We need a 2 kW AC servo motor with a holding brake and a position encoder, for the axis drives we supply to a big machine-tool builder. They take 20,000 a year and want a lower price at every yearly round, so aim for a works cost of about 160 euros. It runs from their 220 V three-phase drive: 3,000 rpm and 6.37 N m all day in 40 °C air, 19.11 N m in bursts, 5,000 rpm at the very top. The brake has to hold 8 N m with the power off and release on 24 V, even if that sags by a tenth. The encoder should give 20 bits a turn from 5 V over RS-485, and tell the drive where the poles are before the brake lets go.

It bolts to their existing plate: 100 mm square flange, 95 h7 register 5 mm high (their recess is at least 10 deep), four 9 mm holes on a 115 circle. Shaft 22 h6, 45 mm out with 37 usable, 8 mm key, M6 in the end. Belts pull 490 N across the middle of the usable part, and thrust is up to 98 N either way. I want 20,000 bearing hours at rated speed with all that on. Their cables end in plugs for MS3102 receptacles, 20-18 for power and 20-29 for the encoder, both on top. Keep it under 220 mm behind the mounting face, 110 mm above the shaft axis and 8 kg. Coolant splashes everywhere, so IP65 with the plugs on, and shafts must survive shipping.

We're a motor works, so winding and machining are home ground. But tooling must pay back within two years, and final assembly is four people with hand presses.

**Design reasoning**

**Torque from a 100 mm square**

Rated power is 6.37 N m × 314 rad/s = 2.0 kW, so the motor is sized by continuous torque and by the heat that goes with it. The bolt heads take the corners of the square, which leaves a round stator of about 92 mm. I give it a 56 mm bore and a 70 mm stack. The rated shear at the bore is then 6.37 / (2π × 0.028² × 0.07) = 18 kPa, reasonable for a motor cooled by still air.

The winding decides the length. A distributed winding carries every coil across several teeth, and I would allow about 20 mm of head at each end. Twelve coils, each round its own tooth, need 8 mm. Those 12 mm twice over would take the body from 199 to 223 mm, past the limit, so tooth coils win. They also suit needle winding straight into the stack.

Each coil has 38 turns of 1.0 mm wire, with two in series and two such pairs in parallel per phase. With 0.9 T in the gap and a winding factor of 0.93, torque is 4.24 × 76 × 0.93 × 0.9 × 0.028 × 0.07 = 0.53 N m per ampere. Rated torque takes 12.05 A and peak 36.15 A. Saturation at peak is for the test bench.

The rotor has ten poles in two rows of magnets, turned 3° against each other. Twelve teeth and ten poles cog every 6°, so half a period cancels the main part of it. A glass wrap holds the magnets. At 5,000 rpm one row of 113 g pulls 0.113 × 524² × 0.025 / 2π = 123 N round the hoop, about 12 MPa in the wrap, which carries hundreds. The running gap over it is 0.7 mm.

**Heat and a thin wall**

I expect about 150 W of loss at the rated point, 88 W of it in copper. That should put the housing near 100 °C and the winding near 120 °C in 40 °C air. The coils are potted in epoxy to carry their heat out.

The housing could be die-cast, but a 129 mm bore at 2° of draft runs out by 4.5 mm a side, all to be bored away or carried as weight. An extrusion in 6063-T6 has a constant section, puts the cooling grooves in for nothing and needs a cheap die. It is sawn, bored in one holding and tapped. The groove floors follow the bore and leave 3.3 mm of wall.

The stack is 0.15 mm larger than the bore and goes into a housing heated to 200 °C. At 100 °C aluminium outgrows steel by about 0.09 mm here, so the slackest fit of 0.11 still grips, and a 5 mm key backs it up. The tightest fit, 0.23, costs up to 69,000 × 0.23 / 92 = 172 MPa in the wall, above the alloy's guaranteed 170 MPa yield even without the key slot. This stays open: the stack's 0.1 mm diameter tolerance must be narrowed before release, and the slot's stress worked out.

**Bearings and shaft**

The belt pulls 37 mm ahead of the front bearing's middle, and the bearings stand 147 mm apart. The front one sees 490 × 183.7 / 146.7 = 614 N and the rear one 124 N. The front bearing, a 6205, fixes the shaft both ways. Its aluminium seat opens by about 0.04 mm when hot, so a steel plate clamps the outer ring. The rear 6203 floats against a wave washer of 170 N, which takes up about 0.1 mm of difference in growth.

With thrust and washer acting together the 6205 carries an equivalent load of about 850 N. Against its 14 kN rating, (14/0.85)³ million turns at 3,000 rpm is about 25,000 h. In the C45 shaft's 14 mm core beneath the keyway, peak torque gives 35 MPa of shear and the belt 25 MPa of bending. Combined and tripled for the notch, that is 200 MPa, under a fatigue limit of about 250. The shaft's seal track is ground to Ra 0.4, and should be hardened as well.

**Where the brake goes**

Under the rear cap a brake would be easy to reach, but the cap's register is only 64 mm. Scaled to that, the lining's mean radius is 24 mm and the same springs hold 2 × 0.3 × 456 × 0.024 = 6.6 N m. Between winding and rear bearing there is room for 84 mm. The mean radius becomes 31.5 mm and the brake holds 8.6 N m at a friction value of 0.3.

Six springs press the armature on a friction disc, and the disc on a fixed plate. A coil pulls the armature back across 0.2 mm. The disc slides on a square hub keyed to the shaft. Body and hub are pressed and sintered, plate and armature blanked and ground, because turning these shapes from bar would eat the cost target. The price of the position is service: shield off, then a puller on the bearing, before the brake slides off.

**An encoder that ignores the shaft's errors**

Twenty bits means 2,048 lines on a glass disc, each divided by 512. The disc runs 0.3 mm from its mask. A kit encoder with its disc straight on the motor shaft would be cheapest, but the toleranced lengths between front bearing and rear end already scatter by about 0.3 mm, the whole gap. So the encoder has two small bearings of its own and hangs on a spring-steel tether, which yields to run-out yet holds it against turning. Three more tracks give the poles' sector at standstill, so the drive has torque before the brake opens.

**Covers, leads and water**

The flange, rear shield, cap and pedestal are die-cast in A380; 20,000 a year should pay for the dies. Only seats, joints and holes are machined. O-rings of 1.5 mm cord in 1.2 mm grooves seal the three spigots. Gaskets seal the pedestal and both receptacles, and a fluoro-rubber lip seal the shaft. At 5,000 rpm its 24 mm track runs at 6.3 m/s.

The power leads drop through a grommet to a ring-shaped board that joins all the coils. Every lead from a receptacle has a service loop, so the power receptacle lifts 20 mm for soldering and the cap slides back off the encoder plug. A push-on plastic sleeve guards shaft and key in transit.

**Closing it with hand presses**

The wound stator is shrunk in and potted, then the flange goes on with its bearing. The brake slides shut onto the rotor's hub, and the rear bearing is pressed on by its inner ring while the bare shaft stands on the anvil. The rotor goes in from the rear with the front bearing's inner ring backed by a sleeve, so no press force passes through balls. The shield follows, then pedestal, encoder and cap.

**Check**

- 2 kW and 6.37 N m all day: not yet shown; the path of 150 W into air and plate must be worked out, then tested. 19.11 N m: to be tested, after a sum for saturation. 5,000 rpm: met, 0.53 × 524 / √3 = 160 V of the drive's 220.
- Brake, 8 N m: not yet shown. I calculate 8.6 new and 8.4 after 0.15 mm of wear, at a friction value of 0.3. That margin is thin, so the holding torque is to be tested. It only holds a stopped shaft. Release at 21.6 V is to be tested: I estimate 460 N of pull across the worn gap, barely above the springs' 442 N, so 0.15 mm is the wear limit. A lining slightly below 0.3 would let an upright axis drop, so before release the springs must be made strong enough for the lowest friction value the lining shows on test, and the coil wound in thicker wire, in a longer body, to release them at 21.6 V. The 21 mm left under the length limit gives room, at some cost in weight and money. The model doesn't have these changes yet: it still shows the weaker springs and the coil with thinner wire in the shorter body.
- Encoder, 20 bits from 5 V over RS-485, and the poles' sector at standstill: not yet shown. The model's board has no sensors, interpolator or RS-485 driver; the circuit must be designed, and interpolation tested.
- Shaft loads and 20,000 h: met, about 25,000 h; grease life to be tested.
- Length 220 mm: met, 199 mm. Height 110 mm: met, 99 mm. Mass 8 kg: met, about 6.5 kg.
- Flange, shaft and receptacles: met, with 100 mm square, 95 h7 register 5 mm high, four 9 mm holes on 115; 22 h6, 45 mm out, 37 usable, 8 mm key, M6; 20-18 and 20-29 on top. The seal's nose stands 7 mm ahead of the face, within the 10 mm recess.
- IP65: to be tested. The thinnest place is 1.0 mm of shield between the sealed room and the counterbores for the brake's screws.
- Shipping: sleeve provided, to be tested.
- 160 euros, and tooling paid back in two years: not costed; piece costs and die prices must be worked out before release. The extruded housing, cast covers and sintered brake parts serve it.
- Four people with hand presses: not shown; press forces and minutes per motor are still to be calculated.

Two more weak spots are mine. The PET slot liners and phase separators run near their long-term limit at 120 °C, so a class F material must replace both before release. The winding has no temperature sensor, so the drive must guard against overload; the buyer has yet to confirm that it does.

design.py (build123d, millimetres) builds the pieces and their assembly, and ends with product, the parts list, where each made piece names the folder of its shop programs. Its other words: bodies: what moves as one, the first standing still; joins: how the copies of a body hold; joints: a tree, each at 0 in the pose drawn; after: joints that move first; loose: taken away before the rest moves; stops: copies that meet at the end of a range; springs: their two ends; cables: drawn only; order: each copy with the way it comes from, and how far; show: about six seconds of the product at work; stands: false if it is held, hung or bolted down; mounted: what a wall, door or bench holds; part_of: the larger machine; in_place: wound, tied or threaded where it sits; carries: the load of its use; yearly: how many are made in a year; spec: the ratings, loads, sizes and flows of such a product; drives: what moves each axis; tools: tool points with their payload; tolerances: datums, sizes and fits that matter, by piece. Part 1 of 3:

FILE: design.py
"""AC servo motor, 2 kW, 220 V, 100 mm frame, with holding brake and optical encoder.

Motor coordinates: z runs back along the shaft from the mounting face, y is up. Most pieces have z = 0 on the face that seats them.
"""
import functools
import math

from build123d import *


# ---- Shop sizes
STOCK = 0.5  # left on cast faces that are machined
DRAFT = 1  # outer walls of die castings
CORE_DRAFT = 2  # their inner walls
LEAD_IN = 0.5
BLEND = 0.8  # on the edges of die castings
EDGE_BREAK = 0.3  # on cut edges that a hand meets
SLIP = 0.03  # off a spigot or stub that is pushed in by hand
BEARING_PRESS = 0.01  # on a journal, k5
BOND = 0.025  # play in a seat that retaining compound fills
PITCH = {2: 0.4, 3: 0.5, 4: 0.7, 5: 0.8, 6: 1}  # ISO metric coarse
CLEARANCE = {2: 2.2, 3: 3.4, 4: 4.5, 5: 5.5}
CORD, CORD_GROOVE_W, CORD_GROOVE_H = 1.5, 2, 1.2  # O-rings, squeezed by a fifth
CORD_AT = 1.5  # from a spigot's shoulder to its groove
GASKET_T, GASKET_SET = 1, 0.8  # as cut and as screwed down

# ---- Frame
FRAME = 100
FLAT = 32.8  # half the width of a side
RELIEF = (37.4, FLAT)  # where a corner's flank meets its floor; an M8 mounting bolt has room for its 15 mm washer
LUG_R, EDGE_R, RELIEF_R = 4, 1.5, 3
TIE = (45, 28)  # the shield screws, set like a pinwheel
TIE_NOTCH_W = 9.4
TIE_THREAD = 13.5
SPIGOT_L = 5.5
SHIELD_ROOM_D = 85  # inside the shields' spigots
CORING_R, CORING_WALL, CORING_FROM, CORING_FLOOR = 46.6, 1.8, 12, 3.5  # pockets in the shields' corners, under the housing's ends

# ---- Front flange, 95 h7 pilot and 115 bolt circle as IEC 60072 FF115
FLANGE_T, FLANGE_R = 12, 8
MOUNT_D, MOUNT_CIRCLE = 9, 115
PILOT_D, PILOT_H, PILOT_RIM_D = 95, 5, 88
DISH_D, DISH_FOOT_D, DISH_Z = 79, 59, -1
NOSE_D, NOSE_H = 48, 7
FRONT_NOTCH_Z = 6
SEAL_TRACK_D, SEAL_D, SEAL_W, SEAL_DEPTH, SEAL_WEB_D = 24, 40, 7, 7.3, 35  # lip seal 24 x 40 x 7, DIN 3760; the bearing passes clear over its track
FRONT_BEARING = (25, 52, 15, 33.6, 34.2)  # 6205: bore, outside, width, and the two rings where they meet
FRONT_BEARING_Z = 3
FRONT_RELIEF_D, FRONT_RELIEF_H = 46, 0.8  # clears the inner ring
CLAMP_D, CLAMP_T, CLAMP_GRIP = 72, 2.28, 0.2  # the plate that clamps the outer ring, which stands proud of its hub
CLAMP_SCREW_R, CLAMP_BOSS_D, CLAMP_THREAD = 30.5, 6.6, 6.5
FRONT_HUB_D, FRONT_FLOOR_Z = 61, 3
FRONT_HUB_Z = FRONT_BEARING_Z + FRONT_BEARING[2] - CLAMP_GRIP
CORE_PIN_D, CORE_PIN_AT, CORE_PIN_L = 3.2, (37.7, 29.8), 9.5  # it thins the metal between each mounting hole and shield screw
FRONT_RIBS, FRONT_RIB_W, FRONT_RIB_Z = 8, 3.5, 12

# ---- Housing
HOUSING_Z, HOUSING_L = 13.5, 129
GROOVE_W = 3
GROOVES = (8.7, 15, 21.3)  # heights from the axis
GROOVE_WALL = 3.3  # the grooves' floors follow the bore, and leave an even wall that carries the stator's shrink fit
FRONT_BORE, STATOR_BORE, EXTRUDED_BORE = 91, 92, 90
LEAD_HOLE_D, LEAD_HOLE_Z, LEAD_GROMMET = 20, 124, (18, 22, 1, 4)  # the grommet's bore, collar, collar's height and shank
EARTH_X, EARTH_Z, EARTH_TURN = -11.7, 133.1, 100  # on bare metal under the pedestal
STATOR_KEY, STATOR_KEY_Z, STATOR_KEY_DEPTH = (5, 5, 16), 81, 1.5  # through the top, under the rating label, into a notch of the stack
M3_THREAD = 6

# ---- Rear shield
SHIELD_Z = HOUSING_Z + HOUSING_L
SHIELD_T, SHIELD_L, SHIELD_D = 9.5, 13, 94
SEAM = 0.4  # the bevel that marks its joint with the housing
REAR_NOTCH_Z = 4
BRAKE_SEAT, BRAKE_BEVEL = 6.5, 1.5  # the seat's corner and the brake's rim are bevelled, which leaves a wall round the cap screws' holes
REAR_BEARING = (17, 40, 12, 24.4, 25)  # 6203
REAR_BEARING_AT = 8.7  # it floats, 1 clear of the brake's spigot
CREEP_RING_AT = 13.7  # the groove of an O-ring that keeps its outer ring from creeping
WAVE = (39.6, 33, 0.6, 2)  # wave washer for a 6203: outside, inside, sheet, working height
REAR_SEAT_END = REAR_BEARING_AT + REAR_BEARING[2] + WAVE[3]
REAR_HUB_D, REAR_HUB_END, REAR_HOLE_D, REAR_POCKET_D = 48, 25, 26, 57
CAP_BORE, CAP_SPIGOT_END = 64, 20.5
PAD_D, PAD_END, PAD_AT = 6.6, 28, 27  # the tether's two pads
BOSS_D, COUNTERBORE_D, COUNTERBORE_DEPTH = 11, 8.4, 3.4  # for the brake's screws, under the cap's flange
SEAL_WASHER = (7, 4.2, 1)  # bonded seal M4
BRAKE_THREAD = 7.1

# ---- Encoder cap
CAP_Z, CAP_L, CAP_WALL = SHIELD_Z + SHIELD_L, 43.5, 2.5
CAP_FLANGE_T, CAP_STEP_D, CAP_STEP_Z = 3.5, 79, 8.5
CAP_D, CAP_DRAFT, CAP_EDGE_R = 70, 1.3, 0.5
CAP_RIBS, CAP_RIB_PITCH, CAP_RIB_R = 21, 360 / 26, 1.9
CAP_SCREW_R, CAP_SCREW_ANGLE = 43, 30
CAP_THREAD = 5.5
CAP_REGISTER_L, CAP_CORING = 8, 5
TURRET_W, TURRET_DRAFT = 39.6, 0.7  # the square boss under the encoder receptacle
WELL_W, WELL_BOSS_R = 32, 3.2  # the opening in it
SIGNAL_Z = 178.7

# ---- Pedestal
POWER_Z = 121
FOOT_W, FOOT_L, FOOT_T, FOOT_R, FOOT_EDGE_R = 52, 41, 3.3, 2, 0.5
CHANNEL_W, CROSS_CHANNEL_W, GASKET_ROOM = 39.4, 14.3, 0.3  # the gasket lies in two channels, so the foot is screwed down on metal
FOOT_SCREW = (22, 12)
PEDESTAL_W, PEDESTAL_H, PEDESTAL_R = 39.5, 25.5, 3
SCALLOP_R, SCALLOP_X = 4.5, 18.4
RAMP_W, RAMP_H, RAMP_X = 14, 10.8, 23
PEDESTAL_ROOM = (32, 33)
PEDESTAL_TOP_T, PEDESTAL_BOSS_H, PEDESTAL_HOLE_D = 3, 9, 30

# ---- Receptacles, MIL-DTL-5015 MS3102, shell size 20, thread 1 1/4-18 UNEF
SHELL_W, SHELL_T, SHELL_R, SHELL_HOLES = 38, 2.5, 4, 29.4
BARREL_D, BARREL_BORE, BARREL_H = 31.75, 27.4, 20
BARREL_PITCH, BARREL_TURNS, BARREL_LAND = 25.4 / 18, 10, 3
SHELL_BACK_D, SHELL_BACK_L, INSERT_D, INSERT_TOP = 28, 8, 25, 3.5
CUP_L = 4
INSERT_COLLAR, PIN_COLLAR, COLLAR_Z = 0.6, 0.4, (-4, -1)  # they keep the insert in its shell and the pins in the insert
LARGE_PIN, SMALL_PIN = (2.4, 20), (1.6, 16)  # contact sizes 12 and 16: diameter, tip above the flange's seat
LARGE_PINS = {"F": (-6.8, 0), "I": (0, 0), "B": (6.8, 0)}  # insert 20-18
SMALL_PINS = {"G": (-4.5, 5.5), "H": (0, 5.5), "A": (4.5, 5.5), "E": (-4.5, -5.5), "D": (0, -5.5), "C": (4.5, -5.5)}
SIGNAL_RINGS = (("ABCDEFGHJKLM", 8.6), ("NPRST", 4))  # insert 20-29
SIGNAL_PINS = {name: (r * math.sin(k * math.tau / len(names)), r * math.cos(k * math.tau / len(names))) for names, r in SIGNAL_RINGS for k, name in enumerate(names)}

# ---- Stator: 12 tooth coils
# 0.146 ohm a phase. At the rated point the motor loses about 150 W, 88 of them in the copper; in air of 40 C the winding reaches 120 C.
SLOTS, STACK_Z, STACK_L, STATOR_SHEET = 12, 33, 70, 0.35
STATOR_SHEETS = round(STACK_L / STATOR_SHEET)
STATOR_D, STATOR_ID = STATOR_BORE + 0.15, 56  # shrunk into the housing at 200 C; the slackest pair grips up to 120 C, and the housing runs at 100 C
TOOTH_W, TOOTH_TIP_X, YOKE_X, SLOT_MOUTH, SLOT_R = 7.2, 29.2, 41.1, 2.4, 0.7
HALF_SLOT = math.radians(180 / SLOTS)
PEG_D, PEG_HOLE_D, PEG_L, PEG_AT, PEGS = 2, 2.3, 2.5, 43, 3
LINER_T, LINER_OUT = 0.5, 1
SEPARATOR_T, SEPARATOR_OUT, SEPARATOR_R = 2, 3, (30.6, 41.6)
INSULATOR_D, INSULATOR_T, INSULATOR_H = 89, 1.2, 8
GATE_SINK = 0.8  # two flats on the insulator's rim take the gates' stubs
INNER_CHEEK, OUTER_CHEEK = (28.2, TOOTH_TIP_X, 12), (YOKE_X, YOKE_X + INSULATOR_T, 16)  # from, to, width
COIL_X = (TOOTH_TIP_X + LINER_T + 0.1, YOKE_X - LINER_T - 0.1)
NEEDLE_LANE = SEPARATOR_T + 0.1  # stays free between two coils while they are wound
WIRE_D, TAIL_X = 1, (32.5, 38)
RING_D, RING_ID, BOARD_T = 89, 58, 1.6
RING_Z = STACK_Z + STACK_L + INSULATOR_H
TAIL_HOLE_D, PHASE_HOLE_D, PHASE_PAD_PITCH, PHASE_PAD_Y = 1.4, 1.9, 6, 42
STATOR_ANGLE = 0
POTTING_COVER, RING_COVER = 0.7, 2  # resin over the front winding head, and over the connection ring with its joints
PHASE_D, BRAKE_WIRE_D, SIGNAL_D = 2.2, 1.2, 1  # ETFE leads of 2, 0.3 and 0.2 mm2

# ---- Rotor: 10 poles in two rows
POLES, SKEW, ROTOR_SHEET = 10, 3, 0.5
ROTOR_SHEETS = round(STACK_L / ROTOR_SHEET)
ROTOR_BORE, ROTOR_PRESS, ROTOR_D = 28, 0.05, 46
MAGNET_T, MAGNET_EDGE_T, MAGNET_SPAN, MAGNET_L = 4, 1.5, 33, 34.5  # each row lies against its balance ring; the gap between them takes up the stack's scatter
FENCE_W, FENCE_H = 1, 0.8  # the ribs between the magnets
WRAP_T, WRAP_LAP = 0.3, 2
BALANCE_D, BALANCE_T, BALANCE_HOLE_D, BALANCE_HOLE_AT = ROTOR_D + 2 * MAGNET_T, 4, 4, 21

# ---- Shaft, 22 h6 with a keyway to DIN 6885
SHAFT_D, SHAFT_OUT, SHAFT_USABLE, SHAFT_THREAD = 22, 45, 37, 20
KEY, KEYWAY_DEPTH = (8, 7, 32), 4
KEYWAY_W = KEY[0] - 0.02  # middle of N9
KEY_ANGLE = 132
COLLAR_D, HUB_SEAT_D, STUB_D = 31, 22, 8
SHOULDER_EDGE = 0.3  # small, so that a bearing has its full abutment
RUN_OUT_W, RUN_OUT_DEPTH = 1.1, 0.2  # for the grinding wheel at the bearings' shoulders
HUB_KEY, HUB_KEYWAY_DEPTH, HUB_KEYWAY_TOP = (6, 6, 12), 3.5, 13.8
# DIN 471: thickness, groove diameter, groove width, ring width, lug height, lug width, plier holes, gap
CLIPS = {25: (1.2, 23.9, 1.3, 3, 4.4, 4, 2, 4.2), 22: (1.2, 21, 1.3, 2.8, 4.2, 4, 2, 3.8), 12: (1, 11.5, 1.1, 1.8, 3.3, 3.4, 1.7, 3.3)}
PROTECTOR_L, PROTECTOR_BORE, PROTECTOR_WALL, PROTECTOR_DRAFT = 46, 22.9, 1, 0.5
PROTECTOR_HUMP = (8.9, 18.5)  # inside: width, and height from the axis
GRIP_RIBS, GRIP_RIB_Z, GRIP_RIB_R = 3, 20, (0.3, 0.9)  # they grip the shaft's tip by 0.25

# ---- Brake, 8 N m
# The springs press with 456 N, which holds 8.6 N m at a friction value of 0.3.
# At 21.6 V and 125 C the coil pulls 570 N across a gap of 0.3 and 460 N across 0.35, so the lining may wear by 0.15.
BRAKE_D, BRAKE_BORE, BRAKE_L, BRAKE_SPIGOT_L = 82, 26, 20, 1.2
BRAKE_Z = SHIELD_Z + BRAKE_SEAT - BRAKE_L  # the pole face
POCKET_R, POCKET_DEPTH = (22, 32.3), 14.5
BRAKE_CIRCLE_R, SPRING_ANGLE, SPACER_ANGLE, BRAKE_SCREW_ANGLE = 36.7, 15, 45, 105
BRAKE_GAP, ARMATURE_T, DISC_T, PLATE_T = 0.2, 6, 4, 2.8
SPACER_D, SPACER_BORE, SPACER_L, SPACER_AT = 6.3, 3.2, BRAKE_GAP + ARMATURE_T + DISC_T, 37.6
GUIDE_W, GUIDE_RUN_OUT = 6.5, 0.3
PLATE_D, PLATE_BORE, PLATE_FLAT, SINK_D, SUNK_HEAD_D = 84, 48, 39, 6.8, 6.72  # the flat clears the phase leads
DISC_D, LINING_ID, DISC_RELIEF, DISC_BOSS_D, DISC_BOSS_H, DISC_DRAFT = 68, 58, 0.4, 45, 4.5, 0.6
SPRINGS, SPRING_D, SPRING_WIRE, SPRING_COILS, SPRING_FREE = 6, 6, 1.1, 8, 18.5
SPRING_HOLE_D, SPRING_DEPTH = 6.3, 13.5
SPRING_L = SPRING_DEPTH + BRAKE_GAP
BOBBIN_WALL, BOBBIN_L, BOBBIN_PLAY, BOBBIN_RIM_PLAY = 1, 14.1, 0.15, 0.5
BRAKE_LEAD_D, BRAKE_LEAD_AT, BRAKE_GROMMET = 4, 3.2, (3, 6, 1, 8)
HUB_W, HUB_R, HUB_PLAY, HUB_LEAD_IN, HUB_LAND = 30, 5, 0.2, 0.8, 0.2
HUB_Z, HUB_L, HUB_END_PLAY = 107.5, 13, 0.2
HUB_CLIP_Z = HUB_Z + HUB_L + HUB_END_PLAY

# ---- Encoder, 2048 lines, index and three commutation tracks
TETHER_T, TETHER, TETHER_D, TETHER_ID = 0.3, (50.4, 46.6), 60.4, 27
LEAF_W, SLIT_W, SLIT_L = 1, 1, (29, 34)  # the slits beside the pads, and beside the posts
ENCODER_Z = SHIELD_Z + PAD_END + TETHER_T
ENCODER_D, ENCODER_ROOM_D, ENCODER_L, ENCODER_BOSS_D = 48, 39, 17, 26
ENCODER_BEARING = (12, 21, 5, 14.9, 15.4)  # 6801
ENCODER_SPACER = (20.8, 18, 0.61)  # between the outer rings only, so that the pair can be preloaded
ENCODER_SEAT_END, ENCODER_HOLE_D = 11.2, 18.5
ENCODER_BEARING_AT = ENCODER_SEAT_END - 2 * ENCODER_BEARING[2] - ENCODER_SPACER[2]
ENCODER_WEB = (9.2, 12.2)
POST_AT, POST_RIB_AT, TETHER_THREAD = 20, 1.2, 6.5
TRACK_R, TRACK_ANGLE, LAMP_HOLE_D, LAMP_PAD_AT = 15.5, 225, 3.1, 21
MASK, MASK_AT, MASK_LEDGE_R = (6, 7, 0.5), 13.7, 18.9  # the mask's outer corners lie against a turned ledge, which squares it to the lines
CODE_D, CODE_T, CODE_AT = 36, 1, 14.5
QUILL = (-1.6, 16.5)  # the encoder hub's ends
QUILL_COLLAR_D, QUILL_FLANGE_D, QUILL_FLANGE_T, QUILL_FLOOR = 14, 22, 1.5, 10
BOARD_HOLE_D, BOARD_SCREW_R, BOARD_SCREW_ANGLE, BOARD_THREAD = 8, 21.5, 30, 5
SOCKET, SOCKET_Y, PLUG, PLUG_PITCH = (13.9, 6, 5.5), 18.5, (11.8, 6.9, 4), 2  # JST PH, 5 ways

# ---- Labels
LABEL_T = 0.2
RATING_LABEL, RATING_LABEL_Z = (47, 28), 81
CAUTION_LABEL, CAUTION_LABEL_Y = (41, 24), 2


def polar(r, degrees):
    return r * math.cos(math.radians(degrees)), r * math.sin(math.radians(degrees))


def lean(height, degrees=CORE_DRAFT):
    """How far a drafted wall moves over its height."""
    return height * math.tan(math.radians(degrees))


def outline(*corners, plane=Plane.XY):
    """A face through corners (u, v), or (u, v, radius) where they are rounded."""
    with BuildSketch(plane) as face:
        with BuildLine():
            Polyline(*[c[:2] for c in corners], close=True)
        make_face()
        for radius in {c[2] for c in corners if len(c) > 2}:
            spots = [Vector(*c[:2]) for c in corners if c[2:] == (radius,)]
            fillet([v for v in face.vertices() if any((Vector(v) - s).length < 1e-6 for s in spots)], radius)
    return face.sketch


def section(*corners):
    """Half a section through the axis, in (radius, z), to be revolved."""
    return outline(*corners, plane=Plane.XZ)


def facing_front(z):
    return Plane((0, 0, z), x_dir=(1, 0, 0), z_dir=(0, 0, -1))


def drill_depth(d, thread):
    return round(thread + 2 * PITCH[d], 1)


@functools.cache
def tapped(d, thread):
    """A blind tapped hole from z = 0 down, with the tap drill's run-out and point."""
    core, deep = (d - PITCH[d]) / 2, drill_depth(d, thread)
    with BuildPart() as hole:
        revolve(section((0, 0), (d / 2, 0), (d / 2, -thread), (core, -thread), (core, -deep), (0, -deep - lean(core, 20))), Axis.Z)
    return hole.part


TIES = [(TIE[0], TIE[1]), (-TIE[1], TIE[0]), (-TIE[0], -TIE[1]), (TIE[1], -TIE[0])]
SHELL_SCREWS = [(u * SHELL_HOLES / 2, v * SHELL_HOLES / 2) for u, v in ((1, 1), (-1, 1), (-1, -1), (1, -1))]
FOOT_SCREWS = [(u * FOOT_SCREW[0], v * FOOT_SCREW[1]) for u, v in ((1, 1), (-1, 1), (-1, -1), (1, -1))]
MOUNTS = [polar(MOUNT_CIRCLE / 2, 45 + 90 * k) for k in range(4)]
CLAMP_SCREWS = [polar(CLAMP_SCREW_R, 45 + 90 * k) for k in range(4)]
CAP_SCREWS = [polar(CAP_SCREW_R, CAP_SCREW_ANGLE + 120 * k) for k in range(3)]
BRAKE_SCREWS = [polar(BRAKE_CIRCLE_R, BRAKE_SCREW_ANGLE + 120 * k) for k in range(3)]
SPACERS = [polar(SPACER_AT, SPACER_ANGLE + 120 * k) for k in range(3)]
SPRING_SEATS = [polar(BRAKE_CIRCLE_R, SPRING_ANGLE + 360 / SPRINGS * k) for k in range(SPRINGS)]
BOARD_SCREWS = [polar(BOARD_SCREW_R, BOARD_SCREW_ANGLE + 120 * k) for k in range(3)]
PADS = [(PAD_AT, 0), (-PAD_AT, 0)]
POSTS = [(0, POST_AT), (0, -POST_AT)]


# ================================================================ frame

def frame_outline():
    """The square with relieved corners that the housing and both shields share; the lug round each screw is rounder."""
    corner = [(FRAME / 2, FLAT, LUG_R), (*RELIEF, RELIEF_R), (*RELIEF[::-1], RELIEF_R), (FLAT, FRAME / 2, EDGE_R)]
    turns = [(1, 0), (0, 1), (-1, 0), (0, -1)]
    return outline(*[(x * c - y * s, x * s + y * c, r) for c, s in turns for x, y, r in corner])


@functools.cache
def tie_notch(depth, width):
    """The pocket for a shield screw's head, from its floor up. It runs out along x, and into the relief if it is wide enough."""
    r = TIE_NOTCH_W / 2 + lean(depth, DRAFT)
    with BuildPart() as notch:
        with BuildSketch(facing_front(depth)):
            with Locations((-r, r)):
                RectangleRounded(4 * r, width + 2 * lean(depth, DRAFT), r - 0.05, align=(Align.MIN, Align.MAX))
        extrude(amount=depth, taper=DRAFT)
    return notch.part


@functools.cache
def corner_coring(depth):
    """Pockets that keep a shield's corners thin, on both sides of each relief. They sink from z = 0 down."""
    side, flank, lug = FRAME / 2 - CORING_WALL, FLAT - CORING_WALL, TIE[1] - TIE_NOTCH_W / 2 - CORING_WALL
    large = outline((CORING_FROM, FLAT), (CORING_FROM, side, 1.1), (flank, side, 1.5), (flank, FLAT))
    small = outline((FLAT, CORING_FROM), (side, CORING_FROM, 1.1), (side, lug, 1.5), (FLAT, lug))
    with BuildPart() as coring:
        with BuildSketch() as mouths:
            with PolarLocations(0, 4):
                add([large, small])
            Circle(CORING_R, mode=Mode.SUBTRACT)
            fillet([v for v in mouths.vertices() if abs(math.hypot(v.X, v.Y) - CORING_R) < 1e-6], 1.1)
        for mouth in mouths.faces():
            extrude(mouth if mouth.normal_at().Z < 0 else -mouth, depth, taper=CORE_DRAFT)
        fillet(coring.edges().group_by(Axis.Z)[0], 0.6)
    return coring.part


def spigot(d, face, way):
    """A spigot's turned contour from its end to its shoulder at z = face; it points along way."""
    r, end = (d - SLIP) / 2, face + way * SPIGOT_L
    return [(r - LEAD_IN, end), (r, end - way * LEAD_IN), (r, face)]


def cord_groove(bore, face, way):
    root, a, b = bore / 2 - CORD_GROOVE_H, face + way * CORD_AT, face + way * (CORD_AT + CORD_GROOVE_W)
    return section((root, a), (bore / 2, a), (bore / 2, b), (root, b))


FRONT_SEAT = [(FRONT_BEARING[1] / 2 + LEAD_IN, FRONT_HUB_Z), (FRONT_BEARING[1] / 2, FRONT_HUB_Z - LEAD_IN), (FRONT_BEARING[1] / 2, FRONT_BEARING_Z),
              (FRONT_RELIEF_D / 2, FRONT_BEARING_Z), (FRONT_RELIEF_D / 2, FRONT_BEARING_Z - FRONT_RELIEF_H), (SEAL_WEB_D / 2, FRONT_BEARING_Z - FRONT_RELIEF_H),
              (SEAL_WEB_D / 2, SEAL_DEPTH - NOSE_H)]
SEAL_SEAT = [(SEAL_D / 2 + 0.3, -NOSE_H), (SEAL_D / 2, 1 - NOSE_H), (SEAL_D / 2, SEAL_DEPTH - NOSE_H), (SEAL_WEB_D / 2, SEAL_DEPTH - NOSE_H)]
PILOT = [(PILOT_D / 2 - LEAD_IN, -PILOT_H), (PILOT_D / 2, LEAD_IN - PILOT_H), (PILOT_D / 2, 0)]
CLAMP_FACE = [(CLAMP_D / 2 + 1, HOUSING_Z + SPIGOT_L), (CLAMP_D / 2 + 1, FRONT_HUB_Z)]
FLANGE_PARTING = FLANGE_T - BLEND


def flange_coring():
    with BuildPart() as coring:
        with Locations((0, 0, HOUSING_Z + STOCK)):
            add(corner_coring(HOUSING_Z + STOCK - CORING_FLOOR))
            with PolarLocations(0, 4), Locations(CORE_PIN_AT):
                Cone(CORE_PIN_D / 2 - lean(CORE_PIN_L), CORE_PIN_D / 2, CORE_PIN_L, align=(Align.CENTER, Align.CENTER, Align.MAX))
    return coring.part


@functools.cache
def front_flange_casting():
    spigot_r, spigot_end, bore_r, hub_end = FRONT_BORE / 2 + STOCK, HOUSING_Z + SPIGOT_L, FRONT_BEARING[1] / 2 - STOCK, FRONT_HUB_Z + STOCK
    with BuildPart() as casting:
        with BuildSketch(facing_front(FLANGE_PARTING)) as square:
            RectangleRounded(FRAME, FRAME, FLANGE_R)
        extrude(amount=FLANGE_PARTING + STOCK, taper=DRAFT)
        extrude(square.sketch, BLEND, dir=(0, 0, 1), taper=3 * DRAFT)
        fillet(casting.edges().group_by(Axis.Z)[-1], BLEND - 0.1)  # the ears' edges
        for k, (x, y) in enumerate(TIES):
            with Locations(Pos(x, y, FRONT_NOTCH_Z) * Rot(0, 0, 90 * k) * Rot(180, 0, 0)):
                add(tie_notch(FRONT_NOTCH_Z + STOCK, TIE_NOTCH_W), mode=Mode.SUBTRACT)
        chamfer(casting.faces().sort_by(Axis.Z)[0].edges(), STOCK + EDGE_BREAK)  # deeper than the stock, so the turned face keeps a broken edge
        extrude(Plane.XY.offset(FLANGE_PARTING) * frame_outline(), HOUSING_Z + STOCK - FLANGE_PARTING, dir=(0, 0, 1))
        revolve(section((0, STOCK), (PILOT_D / 2 + STOCK, STOCK), (PILOT_D / 2 + STOCK - lean(PILOT_H), -PILOT_H), (PILOT_RIM_D / 2, -PILOT_H), (DISH_D / 2, DISH_Z, 2),
                        (DISH_FOOT_D / 2, DISH_Z, 2), (NOSE_D / 2 + 2, -PILOT_H, 2), (NOSE_D / 2, -NOSE_H), (0, -NOSE_H)), Axis.Z)  # pilot, dish and seal nose
        revolve(section((0, HOUSING_Z), (spigot_r, HOUSING_Z), (spigot_r - lean(SPIGOT_L), spigot_end), (0, spigot_end)), Axis.Z)
        deep = hub_end - FRONT_FLOOR_Z
        revolve(section((0, spigot_end), (0, hub_end), (FRONT_HUB_D / 2, hub_end), (FRONT_HUB_D / 2 + lean(deep), FRONT_FLOOR_Z, 1.5), (SHIELD_ROOM_D / 2 - lean(deep), FRONT_FLOOR_Z, 1.5),
                        (SHIELD_ROOM_D / 2, spigot_end)), Axis.Z, mode=Mode.SUBTRACT)  # cored round the bearing hub
        with Locations(*[(x, y, hub_end) for x, y in CLAMP_SCREWS]):
            Cone(CLAMP_BOSS_D / 2 + lean(deep + 1), CLAMP_BOSS_D / 2, deep + 1, align=(Align.CENTER, Align.CENTER, Align.MAX))
        with BuildSketch(Plane.XY.offset(FRONT_FLOOR_Z - 1)):
            with PolarLocations((FRONT_HUB_D + SHIELD_ROOM_D) / 4, FRONT_RIBS):
                Rectangle((SHIELD_ROOM_D - FRONT_HUB_D) / 2 + 2, FRONT_RIB_W)
        extrude(amount=FRONT_RIB_Z - FRONT_FLOOR_Z + 1, taper=CORE_DRAFT)
        web_r, shoulder = SEAL_WEB_D / 2 - STOCK, FRONT_BEARING_Z + STOCK
        web = (SEAL_DEPTH - NOSE_H - STOCK, shoulder - FRONT_RELIEF_H)
        revolve(section((0, hub_end), (bore_r + 0.2, hub_end), (bore_r + 0.2 - lean(deep), shoulder, 0.8), (FRONT_RELIEF_D / 2 - STOCK, shoulder),
                        (FRONT_RELIEF_D / 2 - 2 * STOCK, web[1]), (web_r, web[1]), (web_r - lean(web[1] - web[0]), web[0]),
                        (SEAL_D / 2 - STOCK - lean(SEAL_W), web[0], 0.8), (SEAL_D / 2 - STOCK, -NOSE_H), (0, -NOSE_H)), Axis.Z, mode=Mode.SUBTRACT)  # cored bores
        add(flange_coring(), mode=Mode.SUBTRACT)
        waist = MOUNT_D / 2 - 0.3 - lean(FLANGE_PARTING + STOCK)
        with Locations(*[(x, y, FLANGE_PARTING) for x, y in MOUNTS]):  # cored from both halves, then drilled
            Cone(MOUNT_D / 2 - 0.3, waist, FLANGE_PARTING + STOCK, align=(Align.CENTER, Align.CENTER, Align.MAX), mode=Mode.SUBTRACT)
            Cone(waist, waist + 0.1, BLEND, align=(Align.CENTER, Align.CENTER, Align.MIN), mode=Mode.SUBTRACT)
    return casting.part


def make_front_flange():
    turned = spigot(FRONT_BORE, HOUSING_Z, 1)
    with BuildPart() as flange:
        add(front_flange_casting())
        revolve(section(*PILOT, (FRAME, 0), (FRAME, -PILOT_H)), Axis.Z, mode=Mode.SUBTRACT)
        revolve(section(*turned, (FRAME, HOUSING_Z), (FRAME, turned[0][1])), Axis.Z, mode=Mode.SUBTRACT)
        revolve(cord_groove(FRONT_BORE, HOUSING_Z, 1), Axis.Z, mode=Mode.SUBTRACT)
        revolve(section((0, CLAMP_FACE[0][1]), *CLAMP_FACE, *FRONT_SEAT, *SEAL_SEAT[-2::-1], (0, -NOSE_H)), Axis.Z, mode=Mode.SUBTRACT)
        with Locations(*[Pos(x, y, FLANGE_T) for x, y in MOUNTS], *[Pos(x, y) * Rot(180, 0, 0) for x, y in MOUNTS]):
            CounterSinkHole(MOUNT_D / 2, MOUNT_D / 2 + EDGE_BREAK, FLANGE_T, 90)
        with Locations(*TIES):
            Hole(CLEARANCE[5] / 2)
        with Locations(*[(x, y, FRONT_HUB_Z) for x, y in CLAMP_SCREWS]):
            add(tapped(3, CLAMP_THREAD), mode=Mode.SUBTRACT)
    return flange.part


def make_bearing_clamp():
    with BuildPart() as clamp:
        with BuildSketch():
            Circle(CLAMP_D / 2)
            Circle(FRONT_RELIEF_D / 2, mode=Mode.SUBTRACT)
            with Locations(*CLAMP_SCREWS):
                Circle(CLEARANCE[3] / 2, mode=Mode.SUBTRACT)
        extrude(amount=CLAMP_T)
    return clamp.part


def housing_profile():
    """The extruded section."""
    floor_r = STATOR_BORE / 2 + GROOVE_WALL
    with BuildSketch() as profile:
        add(frame_outline())
        with Locations(*[(0, v * height) for height in GROOVES for v in (1, -1)]):
            Rectangle(2 * FRAME, GROOVE_W, mode=Mode.SUBTRACT)
        Circle(floor_r)
        roots = [v for v in profile.vertices() if abs(math.hypot(v.X, v.Y) - floor_r) < 1e-6]
        fillet(roots, 0.8)
        lips = [v for v in profile.vertices() if abs(abs(v.X) - FRAME / 2) < 1e-6 and abs(v.Y) < GROOVES[-1] + GROOVE_W]
        fillet(lips, 0.4)
        Circle(EXTRUDED_BORE / 2, mode=Mode.SUBTRACT)
    return profile.sketch


HOUSING_BORE = [(STATOR_BORE / 2 + 0.4, HOUSING_L), (STATOR_BORE / 2, HOUSING_L - 1), (STATOR_BORE / 2, STACK_Z - HOUSING_Z), (FRONT_BORE / 2, STACK_Z - HOUSING_Z),
                (FRONT_BORE / 2, 1), (FRONT_BORE / 2 + 0.4, 0)]


def on_housing(x, z):
    """A place on the housing's top, by its distance behind the mounting face."""
    return Location((x, FRAME / 2, z - HOUSING_Z), (-90, 0, 0))


def make_housing():
    with BuildPart() as housing:
        extrude(housing_profile(), HOUSING_L, dir=(0, 0, 1))
        revolve(section((0, HOUSING_L), *HOUSING_BORE, (0, 0)), Axis.Z, mode=Mode.SUBTRACT)
        with Locations(*[Pos(x, y, HOUSING_L) for x, y in TIES], *[Pos(x, y, 0) * Rot(180, 0, 0) for x, y in TIES]):
            add(tapped(5, TIE_THREAD), mode=Mode.SUBTRACT)
        with Locations(*[on_housing(x, POWER_Z + z) for x, z in FOOT_SCREWS]):
            add(tapped(3, M3_THREAD), mode=Mode.SUBTRACT)
        with Locations(on_housing(0, LEAD_HOLE_Z)):
            Hole(LEAD_HOLE_D / 2, 10)
        with Locations(on_housing(EARTH_X, EARTH_Z)):
            Hole(4 / 2, 10)  # M4 for the earth tag
        with BuildSketch(Plane(on_housing(0, STATOR_KEY_Z))):
            SlotOverall(STATOR_KEY[2], STATOR_KEY[0], rotation=90)
        extrude(amount=-10, mode=Mode.SUBTRACT)
    return housing.part


REAR_SEAT = [(REAR_BEARING[1] / 2 + LEAD_IN, BRAKE_SEAT), (REAR_BEARING[1] / 2, BRAKE_SEAT + LEAD_IN), (REAR_BEARING[1] / 2, REAR_SEAT_END), (REAR_HOLE_D / 2, REAR_SEAT_END)]
CAP_SPIGOT = [((CAP_BORE - SLIP) / 2 - LEAD_IN, CAP_SPIGOT_END), ((CAP_BORE - SLIP) / 2, CAP_SPIGOT_END - LEAD_IN), ((CAP_BORE - SLIP) / 2, SHIELD_L)]
BRAKE_FACE_R = BRAKE_D / 2 + 0.5
BRAKE_RECESS = [(BRAKE_FACE_R, 0), (BRAKE_FACE_R, BRAKE_SEAT - BRAKE_BEVEL), (BRAKE_FACE_R - BRAKE_BEVEL, BRAKE_SEAT)]
CREEP_ROOT_R = REAR_BEARING[1] / 2 + CORD_GROOVE_H


def shield_coring():
    return corner_coring(SHIELD_T + STOCK - CORING_FLOOR + 1).mirror(Plane.XY.offset(-STOCK / 2))


def rear_shield_room():
    """What the core leaves free round the bearing hub."""
    seat, bore_r, pocket_end = BRAKE_SEAT - STOCK, REAR_BEARING[1] / 2 - STOCK, CAP_SPIGOT_END - 3
    with BuildPart() as room:
        revolve(section((0, -SPIGOT_L), (SHIELD_ROOM_D / 2, -SPIGOT_L), (SHIELD_ROOM_D / 2 - lean(SHIELD_T + SPIGOT_L), SHIELD_T, 1.5), (REAR_POCKET_D / 2 + lean(8), SHIELD_T, 1),
                        (REAR_POCKET_D / 2, pocket_end, 1.2), (REAR_HUB_D / 2 + lean(pocket_end - seat), pocket_end, 1.2), (REAR_HUB_D / 2, seat), (bore_r + 0.2, seat),
                        (bore_r + 0.2 - lean(REAR_SEAT_END - seat), REAR_SEAT_END - STOCK, 0.8), (REAR_HOLE_D / 2, REAR_SEAT_END - STOCK), (REAR_HOLE_D / 2 - 0.1, REAR_HUB_END), (0, REAR_HUB_END)), Axis.Z)
        with BuildSketch(facing_front(pocket_end)):
            with PolarLocations((REAR_HUB_D + SHIELD_ROOM_D) / 4, 3, -BRAKE_SCREW_ANGLE):
                Rectangle((SHIELD_ROOM_D - REAR_HUB_D) / 2 + 3, 4.2)
            with PolarLocations(BRAKE_CIRCLE_R + BOSS_D / 2, 3, -BRAKE_SCREW_ANGLE):
                SlotCenterToCenter(BOSS_D, BOSS_D)
        extrude(amount=pocket_end - seat, taper=CORE_DRAFT, mode=Mode.SUBTRACT)  # ribs and bosses that carry the brake
        with Locations(*[(x, y, SHIELD_T) for x, y in CAP_SCREWS]):
            Cone(PAD_D / 2 - 0.2, PAD_D / 2, SHIELD_T - REAR_NOTCH_Z, align=(Align.CENTER, Align.CENTER, Align.MAX), mode=Mode.SUBTRACT)
    return room.part


@functools.cache
def rear_shield_casting():
    spigot_r = STATOR_BORE / 2 + STOCK
    with BuildPart() as casting:
        extrude(Plane.XY.offset(SEAM) * frame_outline(), SHIELD_T - SEAM, dir=(0, 0, 1), taper=DRAFT)
        fillet(casting.edges().group_by(Axis.Z)[-1], BLEND)
        extrude(-(Plane.XY.offset(SEAM) * frame_outline()).face(), SEAM + STOCK, dir=(0, 0, -1), taper=45)
        for k, (x, y) in enumerate(TIES):
            with Locations(Pos(x, y, REAR_NOTCH_Z) * Rot(0, 0, 90 * k)):
                add(tie_notch(SHIELD_T - REAR_NOTCH_Z, 2 * TIE_NOTCH_W), mode=Mode.SUBTRACT)
        step_r, step_end = SHIELD_D / 2 + 0.1, SHIELD_L + STOCK
        revolve(section((0, SHIELD_T - 1), (step_r + 1, SHIELD_T - 1), (step_r + 1, SHIELD_T), (step_r, SHIELD_T, BLEND), (step_r - lean(step_end - SHIELD_T), step_end), (0, step_end)), Axis.Z)
        with BuildSketch(Plane.XY.offset(SHIELD_T - 1)):
            Rectangle(TURRET_W + 0.3, FRAME / 2 - lean(SHIELD_T - 1 - SEAM, DRAFT), align=(Align.CENTER, Align.MIN))
        extrude(amount=step_end - SHIELD_T + 1, taper=CORE_DRAFT)
        revolve(section((0, SHIELD_L), (CAP_BORE / 2 + STOCK + lean(8), SHIELD_L), (CAP_BORE / 2 + STOCK, CAP_SPIGOT_END), (REAR_HUB_D / 2 + lean(5), CAP_SPIGOT_END, BLEND),
                        (REAR_HUB_D / 2, REAR_HUB_END, 1.5), (0, REAR_HUB_END)), Axis.Z)
        revolve(section((0, 0), (spigot_r, 0), (spigot_r - lean(SPIGOT_L), -SPIGOT_L), (0, -SPIGOT_L)), Axis.Z)
        with Locations(*[(x, y, CAP_SPIGOT_END) for x, y in PADS]):
            Cone(PAD_D / 2 + 0.2, PAD_D / 2 - 0.1, PAD_END + STOCK - CAP_SPIGOT_END, align=(Align.CENTER, Align.CENTER, Align.MIN))
        add(rear_shield_room(), mode=Mode.SUBTRACT)
        add(shield_coring(), mode=Mode.SUBTRACT)
    return casting.part


def make_rear_shield():
    turned = spigot(STATOR_BORE, 0, -1)
    with BuildPart() as shield:
        add(rear_shield_casting())
        revolve(section(*turned, (FRAME, 0), (FRAME, -SPIGOT_L)), Axis.Z, mode=Mode.SUBTRACT)
        revolve(cord_groove(STATOR_BORE, 0, -1), Axis.Z, mode=Mode.SUBTRACT)
        revolve(section((0, 0), *BRAKE_RECESS, *REAR_SEAT, (0, REAR_SEAT_END)), Axis.Z, mode=Mode.SUBTRACT)
        with Locations((0, 0, CREEP_RING_AT)):
            Cylinder(CREEP_ROOT_R, CORD_GROOVE_W, align=(Align.CENTER, Align.CENTER, Align.MIN), mode=Mode.SUBTRACT)
        revolve(section(*CAP_SPIGOT, (FRAME, SHIELD_L), (FRAME, CAP_SPIGOT_END)), Axis.Z, mode=Mode.SUBTRACT)
        revolve(cord_groove(CAP_BORE, SHIELD_L, 1), Axis.Z, mode=Mode.SUBTRACT)
        split(bisect_by=Plane.XY.offset(PAD_END), keep=Keep.BOTTOM)
        with Locations(*TIES):
            Hole(CLEARANCE[5] / 2)
        with Locations(*[(x, y, SHIELD_L) for x, y in CAP_SCREWS]):
            add(tapped(3, CAP_THREAD), mode=Mode.SUBTRACT)
        with Locations(*[(x, y, PAD_END) for x, y in PADS]):
            add(tapped(3, TETHER_THREAD), mode=Mode.SUBTRACT)
        with Locations(*[(x, y, SHIELD_L) for x, y in BRAKE_SCREWS]):
            CounterBoreHole(CLEARANCE[4] / 2, COUNTERBORE_D / 2, COUNTERBORE_DEPTH, SHIELD_L)
    return shield.part


ON_TURRET = Location((0, FRAME / 2, SIGNAL_Z - CAP_Z), (-90, 0, 0))
CAP_REGISTER = [(CAP_BORE / 2 + 0.4, 0), (CAP_BORE / 2, 1), (CAP_BORE / 2, CAP_REGISTER_L), (CAP_BORE / 2 - 1.5, CAP_REGISTER_L + 1.5)]


def cap_room():
    """What the core leaves free in the cap."""
    r, end = CAP_BORE / 2 - STOCK, CAP_L - CAP_WALL
    with BuildPart() as room:
        revolve(section((0, -STOCK), (r, -STOCK), (r - lean(end, CAP_DRAFT), end, 1.5), (0, end)), Axis.Z)
    return room.part


def cap_coring():
    """A groove in the seat face that keeps the step thin, and widens under the turret."""
    with BuildPart() as coring:
        with BuildSketch(Plane.XY.offset(-STOCK)) as mouth:
            Circle(CAP_STEP_D / 2 - 2)
            RectangleRounded(TURRET_W - 2 * CAP_WALL, FRAME / 2 - CAP_WALL, 1.5, align=(Align.CENTER, Align.MIN))
            fillet([v for v in mouth.vertices() if abs(abs(v.X) - TURRET_W / 2 + CAP_WALL) < 1e-6 and v.Y < CAP_STEP_D / 2], 1.5)
        extrude(amount=CAP_CORING + STOCK, taper=2 * CORE_DRAFT)
        with Locations((0, 0, -STOCK)):
            Cone(CAP_BORE / 2 + CAP_WALL, CAP_BORE / 2 + CAP_WALL + lean(CAP_CORING + STOCK, 2 * CORE_DRAFT), CAP_CORING + STOCK, align=(Align.CENTER, Align.CENTER, Align.MIN), mode=Mode.SUBTRACT)
        fillet(coring.edges().group_by(Axis.Z)[-1], 0.8)
    return coring.part


def cap_well():
    """What the slide leaves free under the receptacle."""
    with BuildPart() as well:
        with BuildSketch(Plane((0, FRAME / 2 + 2, SIGNAL_Z - CAP_Z), x_dir=(1, 0, 0), z_dir=(0, -1, 0))) as mouth:
            Rectangle(WELL_W, WELL_W)
            with Locations(*SHELL_SCREWS):
                Circle(WELL_BOSS_R, mode=Mode.SUBTRACT)
            fillet(mouth.vertices(), 1.5)
        extrude(amount=FRAME / 4 + 3, taper=1.6)
    return well.part


@functools.cache
def encoder_cap_casting():
    with BuildPart() as casting:
        revolve(section((0, -STOCK), (SHIELD_D / 2, -STOCK), (SHIELD_D / 2 - lean(CAP_FLANGE_T), CAP_FLANGE_T, 0.8), (CAP_STEP_D / 2 + lean(5), CAP_FLANGE_T, 0.5),
                        (CAP_STEP_D / 2, CAP_STEP_Z, 1), (0, CAP_STEP_Z)), Axis.Z)
        with BuildSketch(Plane.XY.offset(CAP_STEP_Z)) as ribbed:
            Circle(CAP_D / 2)
            with Locations(*[polar(CAP_D / 2, 270 + CAP_RIB_PITCH * (k - CAP_RIBS // 2)) for k in range(CAP_RIBS)]):
                Circle(CAP_RIB_R)
            fillet([v for v in ribbed.vertices() if abs(math.hypot(v.X, v.Y) - CAP_D / 2) < 1e-6 and abs(v.Y) > 1e-6], 1.2)
        extrude(amount=CAP_L - CAP_STEP_Z, taper=CAP_DRAFT)
        with BuildSketch(Plane.XY.offset(-STOCK)):
            Rectangle(TURRET_W, FRAME / 2 + STOCK + lean(CAP_L, TURRET_DRAFT), align=(Align.CENTER, Align.MIN))
        extrude(amount=CAP_L + STOCK, taper=TURRET_DRAFT)
        fillet(casting.edges().group_by(Axis.Z)[-1], CAP_EDGE_R)
        add(cap_room(), mode=Mode.SUBTRACT)
        add(cap_well(), mode=Mode.SUBTRACT)
        add(cap_coring(), mode=Mode.SUBTRACT)
    return casting.part


def make_encoder_cap():
    with BuildPart() as cap:
        add(encoder_cap_casting())
        split(bisect_by=Plane.XY, keep=Keep.TOP)
        split(bisect_by=Plane(ON_TURRET), keep=Keep.BOTTOM)
        revolve(section((0, 0), *CAP_REGISTER, (0, CAP_REGISTER[-1][1])), Axis.Z, mode=Mode.SUBTRACT)
        with Locations(*CAP_SCREWS):
            Cylinder(CLEARANCE[3] / 2, 4 * CAP_FLANGE_T, mode=Mode.SUBTRACT)
        with Locations(*[ON_TURRET * Pos(x, y) for x, y in SHELL_SCREWS]):
            add(tapped(3, M3_THREAD), mode=Mode.SUBTRACT)
    return cap.part


def pedestal_foot():
    with BuildPart() as foot:
        with BuildSketch(Plane.XY.offset(-STOCK)):
            RectangleRounded(FOOT_W, FOOT_L, FOOT_R)
        extrude(amount=FOOT_T + STOCK, taper=CORE_DRAFT)
        fillet(foot.edges().group_by(Axis.Z)[-1], FOOT_EDGE_R)
    return foot.part


@functools.cache
def pedestal_casting():
    top, ceiling = PEDESTAL_H + STOCK, PEDESTAL_H - PEDESTAL_TOP_T
    with BuildPart() as casting:
        with BuildSketch(Plane.XY.offset(FOOT_T)):
            RectangleRounded(PEDESTAL_W, PEDESTAL_W, PEDESTAL_R)
        extrude(amount=top - FOOT_T, taper=DRAFT)
        with Locations((0, 0, FOOT_T)):
            with GridLocations(2 * (SCALLOP_X + SCALLOP_R), 2 * FOOT_SCREW[1], 2, 2):  # room for the foot screws' heads
                Cone(SCALLOP_R, SCALLOP_R + lean(top - FOOT_T, DRAFT), top - FOOT_T, align=(Align.CENTER, Align.CENTER, Align.MIN), mode=Mode.SUBTRACT)
        add(pedestal_foot())
        with BuildSketch(Plane.XY.offset(FOOT_T)):
            Rectangle(2 * RAMP_X, RAMP_W)
        with BuildSketch(Plane.XY.offset(RAMP_H)):
            Rectangle(PEDESTAL_W - 1, RAMP_W - 1)
        loft()
        with BuildSketch(Plane.XY.offset(-STOCK)):
            RectangleRounded(*PEDESTAL_ROOM, 2.5)
        extrude(amount=ceiling + STOCK, taper=CORE_DRAFT, mode=Mode.SUBTRACT)
        with Locations(*[(x, y, ceiling + 1) for x, y in SHELL_SCREWS]):
            Cone(WELL_BOSS_R - 0.3, WELL_BOSS_R, PEDESTAL_BOSS_H - PEDESTAL_TOP_T + 1, align=(Align.CENTER, Align.CENTER, Align.MAX))
        with Locations((0, 0, ceiling)):
            Cone(PEDESTAL_HOLE_D / 2, PEDESTAL_HOLE_D / 2 - lean(top - ceiling, 5), top - ceiling, align=(Align.CENTER, Align.CENTER, Align.MIN), mode=Mode.SUBTRACT)
    return casting.part


def make_pedestal():
    with BuildPart() as pedestal:
        add(pedestal_casting())
        split(bisect_by=Plane.XY, keep=Keep.TOP)
        split(bisect_by=Plane.XY.offset(PEDESTAL_H), keep=Keep.BOTTOM)
        Box(CHANNEL_W, 2 * FOOT_L, 2 * GASKET_SET, mode=Mode.SUBTRACT)
        Box(2 * FOOT_W, CROSS_CHANNEL_W, 2 * GASKET_SET, mode=Mode.SUBTRACT)
        with Locations(*[(x, y, FOOT_T) for x, y in FOOT_SCREWS]):
            Hole(CLEARANCE[3] / 2, FOOT_T)
        with Locations(*[(x, y, PEDESTAL_H) for x, y in SHELL_SCREWS]):
            add(tapped(3, M3_THREAD), mode=Mode.SUBTRACT)
    return pedestal.part


def make_pedestal_gasket():
    with BuildPart() as gasket:
        with BuildSketch():
            RectangleRounded(CHANNEL_W - 2 * GASKET_ROOM, FOOT_L, 1)
            RectangleRounded(FOOT_W, CROSS_CHANNEL_W - 2 * GASKET_ROOM, 1)
            RectangleRounded(*PEDESTAL_ROOM, 2.5, mode=Mode.SUBTRACT)
        extrude(amount=GASKET_T)
    return gasket.part


def make_rating_label():
    with BuildPart() as label:
        with BuildSketch():
            RectangleRounded(*RATING_LABEL, 1)
        extrude(amount=LABEL_T)
    return label.part


def make_caution_label():
    with BuildPart() as label:
        with BuildSketch():
            RectangleRounded(*CAUTION_LABEL, 1)
        extrude(amount=LABEL_T)
    return label.part


# ================================================================ stator

def in_slot(x, y):
    """A point given from the tooth on its right, seen from the middle of the slot."""
    return x * math.cos(HALF_SLOT) + y * math.sin(HALF_SLOT), y * math.cos(HALF_SLOT) - x * math.sin(HALF_SLOT)


def beside_slot(x, gap):
    """How far across a tooth the line lies that keeps gap from the slot's middle."""
    return x * math.tan(HALF_SLOT) - gap / math.cos(HALF_SLOT)


def slot_wall(inset, radius):
    """The corners of a slot that lies along x, from one tooth tip round to the other."""
    tip = TOOTH_TIP_X + inset
    half = [in_slot(tip, beside_slot(TOOTH_TIP_X, SLOT_MOUTH / 2)), (*in_slot(tip, TOOTH_W / 2 + inset), radius), (*in_slot(YOKE_X - inset, TOOTH_W / 2 + inset), radius)]
    return [*half, ((YOKE_X - inset) / math.cos(HALF_SLOT), 0, radius), *[(c[0], -c[1], *c[2:]) for c in half[::-1]]]


SLOT = [(STATOR_ID / 2 - 2, -SLOT_MOUTH / 2), *slot_wall(0, SLOT_R), (STATOR_ID / 2 - 2, SLOT_MOUTH / 2)]
KEY_FLOOR = STATOR_BORE / 2 - STATOR_KEY_DEPTH  # behind a tooth, where the yoke carries least flux
KEY_NOTCH = [(-STATOR_KEY[0] / 2, KEY_FLOOR, 0.2), (STATOR_KEY[0] / 2, KEY_FLOOR, 0.2), (STATOR_KEY[0] / 2, KEY_FLOOR + 3), (-STATOR_KEY[0] / 2, KEY_FLOOR + 3)]


def toothed_ring(outside, inside):
    with BuildSketch() as ring:
        Circle(outside / 2)
        Circle(inside / 2, mode=Mode.SUBTRACT)
        slot = outline(*SLOT)
        with PolarLocations(0, SLOTS, 180 / SLOTS):
            add(slot, mode=Mode.SUBTRACT)
    return ring.sketch


def make_stator_lamination():
    with BuildPart() as lamination:
        extrude(toothed_ring(STATOR_D, STATOR_ID), STATOR_SHEET, dir=(0, 0, 1))
        extrude(outline(*KEY_NOTCH), STATOR_SHEET, dir=(0, 0, 1), mode=Mode.SUBTRACT)
        with PolarLocations(PEG_AT, PEGS):
            Hole(PEG_HOLE_D / 2)
    return lamination.part

def make_slot_liner():
    with BuildPart() as liner:
        extrude(outline(*slot_wall(0, SLOT_R), *slot_wall(LINER_T, SLOT_R - LINER_T)[::-1]), STACK_L + 2 * LINER_OUT, dir=(0, 0, 1))
    return liner.part


def make_phase_separator():
    with BuildPart() as separator:
        with BuildSketch():
            RectangleRounded(STACK_L + 2 * SEPARATOR_OUT, SEPARATOR_R[1] - SEPARATOR_R[0], 1)
        extrude(amount=SEPARATOR_T)
    return separator.part


@functools.cache
def make_end_insulator():
    with BuildPart() as insulator:
        extrude(toothed_ring(INSULATOR_D, STATOR_ID + 0.2), INSULATOR_T, dir=(0, 0, 1))
        Box(2 * INSULATOR_D, INSULATOR_D - 2 * GATE_SINK, 4 * INSULATOR_T, mode=Mode.INTERSECT)  # gate flats
        with BuildSketch(Plane.XY.offset(INSULATOR_T)):
            for start, end, width in (INNER_CHEEK, OUTER_CHEEK):
                with PolarLocations((start + end) / 2, SLOTS):
                    Rectangle(end - start, width)
        extrude(amount=INSULATOR_H - INSULATOR_T, taper=0.6)
        with PolarLocations(PEG_AT, PEGS):
            Cone(PEG_D / 2 - 0.1, PEG_D / 2, PEG_L, align=(Align.CENTER, Align.CENTER, Align.MAX))
    return insulator.part


@functools.cache
def coil_outside():
    """A tooth coil's bulk about the middle of the stack, with its two ends standing back to the connection ring."""
    with BuildPart() as bulk:
        for x in COIL_X:
            half = beside_slot(x, NEEDLE_LANE / 2)
            build = half - TOOTH_W / 2 - LINER_T
            with BuildSketch(Plane.YZ.offset(x)):
                RectangleRounded(2 * half, STACK_L + 2 * (INSULATOR_T + build), build + 1)
        loft(ruled=True)
        with Locations(*[(x, 0, STACK_L / 2 + INSULATOR_T + 1) for x in TAIL_X]):
            Cylinder(WIRE_D / 2, INSULATOR_H - INSULATOR_T + BOARD_T - 0.2, align=(Align.CENTER, Align.CENTER, Align.MIN))
    return bulk.part


def make_coil():
    with BuildPart() as coil:  # 38 turns in five layers, drawn as one body
        add(coil_outside())
        with Locations((sum(COIL_X) / 2, 0, 0)):
            Box(STATOR_ID, TOOTH_W + 2 * LINER_T, STACK_L + 2 * INSULATOR_T, mode=Mode.SUBTRACT)
    return coil.part


def make_potting():
    """The resin round both winding heads and the connection ring, joined through the slots' mouths; z = 0 in the middle of the stack."""
    face, bore = STACK_L / 2, STATOR_ID / 2 + 0.1
    with BuildPart() as resin:  # drawn clear of the insulators' gate flats, where it runs round the stubs
        for way, wall, high in ((-1, FRONT_BORE / 2, INSULATOR_H + POTTING_COVER), (1, STATOR_BORE / 2, INSULATOR_H + BOARD_T + RING_COVER)):
            head = [(bore, INSULATOR_T), (INSULATOR_D / 2, INSULATOR_T), (INSULATOR_D / 2, 0), (wall - 0.02, 0), (wall - 0.02, high), (bore, high)]
            revolve(section(*[(r, way * (face + z)) for r, z in head]), Axis.Z)
        with Locations((0, 0, face + INSULATOR_H)):
            add(make_tube(RING_D, RING_ID, BOARD_T), mode=Mode.SUBTRACT)
            with Locations(*PHASE_PADS):
                Cylinder(PHASE_D / 2 + 0.35, BOARD_T + RING_COVER, align=(Align.CENTER, Align.CENTER, Align.MIN), mode=Mode.SUBTRACT)
        with PolarLocations(0, SLOTS):
            add(coil_outside(), mode=Mode.SUBTRACT)
        for start, end, width in (INNER_CHEEK, OUTER_CHEEK):
            with PolarLocations((start + end) / 2, SLOTS):
                Box(end - start, width, STACK_L + 2 * INSULATOR_H, mode=Mode.SUBTRACT)
        with PolarLocations(sum(SEPARATOR_R) / 2, SLOTS, 180 / SLOTS):
            Box(SEPARATOR_R[1] - SEPARATOR_R[0] + 0.2, NEEDLE_LANE + 0.4, STACK_L + 2 * SEPARATOR_OUT + 0.2, mode=Mode.SUBTRACT)
        with PolarLocations(bore + 0.9, SLOTS, 180 / SLOTS):
            Box(1.6, SLOT_MOUTH - 0.1, STACK_L + 2 * INSULATOR_T + 1)
    return resin.part


TAILS = [polar(x, STATOR_ANGLE + 360 / SLOTS * k) for k in range(SLOTS) for x in TAIL_X]
PHASE_PADS = [(u * PHASE_PAD_PITCH, PHASE_PAD_Y) for u in (1, 0, -1)]


def make_connection_ring():
    with BuildPart() as ring:
        with BuildSketch():
            Circle(RING_D / 2)
            Circle(RING_ID / 2, mode=Mode.SUBTRACT)
            with Locations(*TAILS):
                Circle(TAIL_HOLE_D / 2, mode=Mode.SUBTRACT)
            with Locations(*PHASE_PADS):
                Circle(PHASE_HOLE_D / 2, mode=Mode.SUBTRACT)
        extrude(amount=BOARD_T)
    return ring.part


# ================================================================ rotor

REAR_BEARING_Z = SHIELD_Z + REAR_BEARING_AT
STUB_END = ENCODER_Z + QUILL_FLOOR
HUB_KEY_Z = HUB_Z + HUB_L / 2
# each step of the shaft, from the tip back: diameter, and the z at which it ends
SHAFT_STEPS = {"output": (SHAFT_D, SHAFT_USABLE - SHAFT_OUT), "seal track": (SEAL_TRACK_D, SEAL_W - NOSE_H - LEAD_IN), "front journal": (FRONT_BEARING[0] + BEARING_PRESS, FRONT_BEARING_Z + FRONT_BEARING[2]),
               "collar": (COLLAR_D, STACK_Z - BALANCE_T), "rotor seat": (ROTOR_BORE + ROTOR_PRESS, HUB_Z), "hub seat": (HUB_SEAT_D - SLIP, REAR_BEARING_Z),
               "rear journal": (REAR_BEARING[0] + BEARING_PRESS, REAR_BEARING_Z + REAR_BEARING[2] + 1.5), "stub": (STUB_D - SLIP, STUB_END)}
# each groove: root diameter, the z at which it starts, and its width
FRONT_GROOVES = [(CLIPS[25][1], FRONT_BEARING_Z - CLIPS[25][2], CLIPS[25][2]), (FRONT_BEARING[0] - 2 * RUN_OUT_DEPTH, SHAFT_STEPS["front journal"][1] - RUN_OUT_W, RUN_OUT_W)]
REAR_GROOVES = [(REAR_BEARING[0] - 2 * RUN_OUT_DEPTH, REAR_BEARING_Z, RUN_OUT_W), (CLIPS[HUB_SEAT_D][1], HUB_CLIP_Z, CLIPS[HUB_SEAT_D][2])]


def shaft_contour():
    """(radius, z) from the tip back, with a lead-in on each step."""
    corners, start, sizes = [], -SHAFT_OUT, [0, *(d for d, _ in SHAFT_STEPS.values()), 0]
    for before, (name, (d, end)), after in zip(sizes, SHAFT_STEPS.items(), sizes[2:]):
        edge = SHOULDER_EDGE if name in ("seal track", "front journal", "collar", "hub seat") else LEAD_IN
        corners += [(d / 2 - edge, start), (d / 2, start + edge)] if before < d else [(d / 2, start)]
        corners += [(d / 2, end - edge), (d / 2 - edge, end)] if after < d else [(d / 2, end)]
        start = end
    return corners


def make_shaft():
    with BuildPart() as shaft:
        revolve(section((0, -SHAFT_OUT), *shaft_contour(), (0, STUB_END)), Axis.Z)
        for root, z, width in FRONT_GROOVES + REAR_GROOVES:
            revolve(section((root / 2, z), (COLLAR_D, z), (COLLAR_D, z + width), (root / 2, z + width)), Axis.Z, mode=Mode.SUBTRACT)
        with BuildSketch(Plane.YZ.offset(SHAFT_D / 2 - KEYWAY_DEPTH)):
            with Locations((0, -SHAFT_OUT)):
                SlotOverall(2 * KEY[2], KEYWAY_W, rotation=90)
        with BuildSketch(Plane.YZ.offset(HUB_SEAT_D / 2 - HUB_KEYWAY_DEPTH)):
            with Locations((0, HUB_KEY_Z)):
                SlotOverall(HUB_KEY[2], HUB_KEY[0], rotation=90)
        extrude(amount=KEY[1], mode=Mode.SUBTRACT)
        with Locations(Location((0, 0, -SHAFT_OUT), (180, 0, 0))):
            add(tapped(6, SHAFT_THREAD), mode=Mode.SUBTRACT)
        with Locations((0, 0, STUB_END)):
            add(tapped(3, TETHER_THREAD), mode=Mode.SUBTRACT)
    return shaft.part


def make_rotor_lamination():
    with BuildPart() as lamination:
        with BuildSketch():
            Circle(ROTOR_D / 2)
            with PolarLocations(ROTOR_D / 2, POLES, 180 / POLES):
                RectangleRounded(2 * FENCE_H, FENCE_W, 0.3)
            Circle(ROTOR_BORE / 2, mode=Mode.SUBTRACT)
        extrude(amount=ROTOR_SHEET)
    return lamination.part
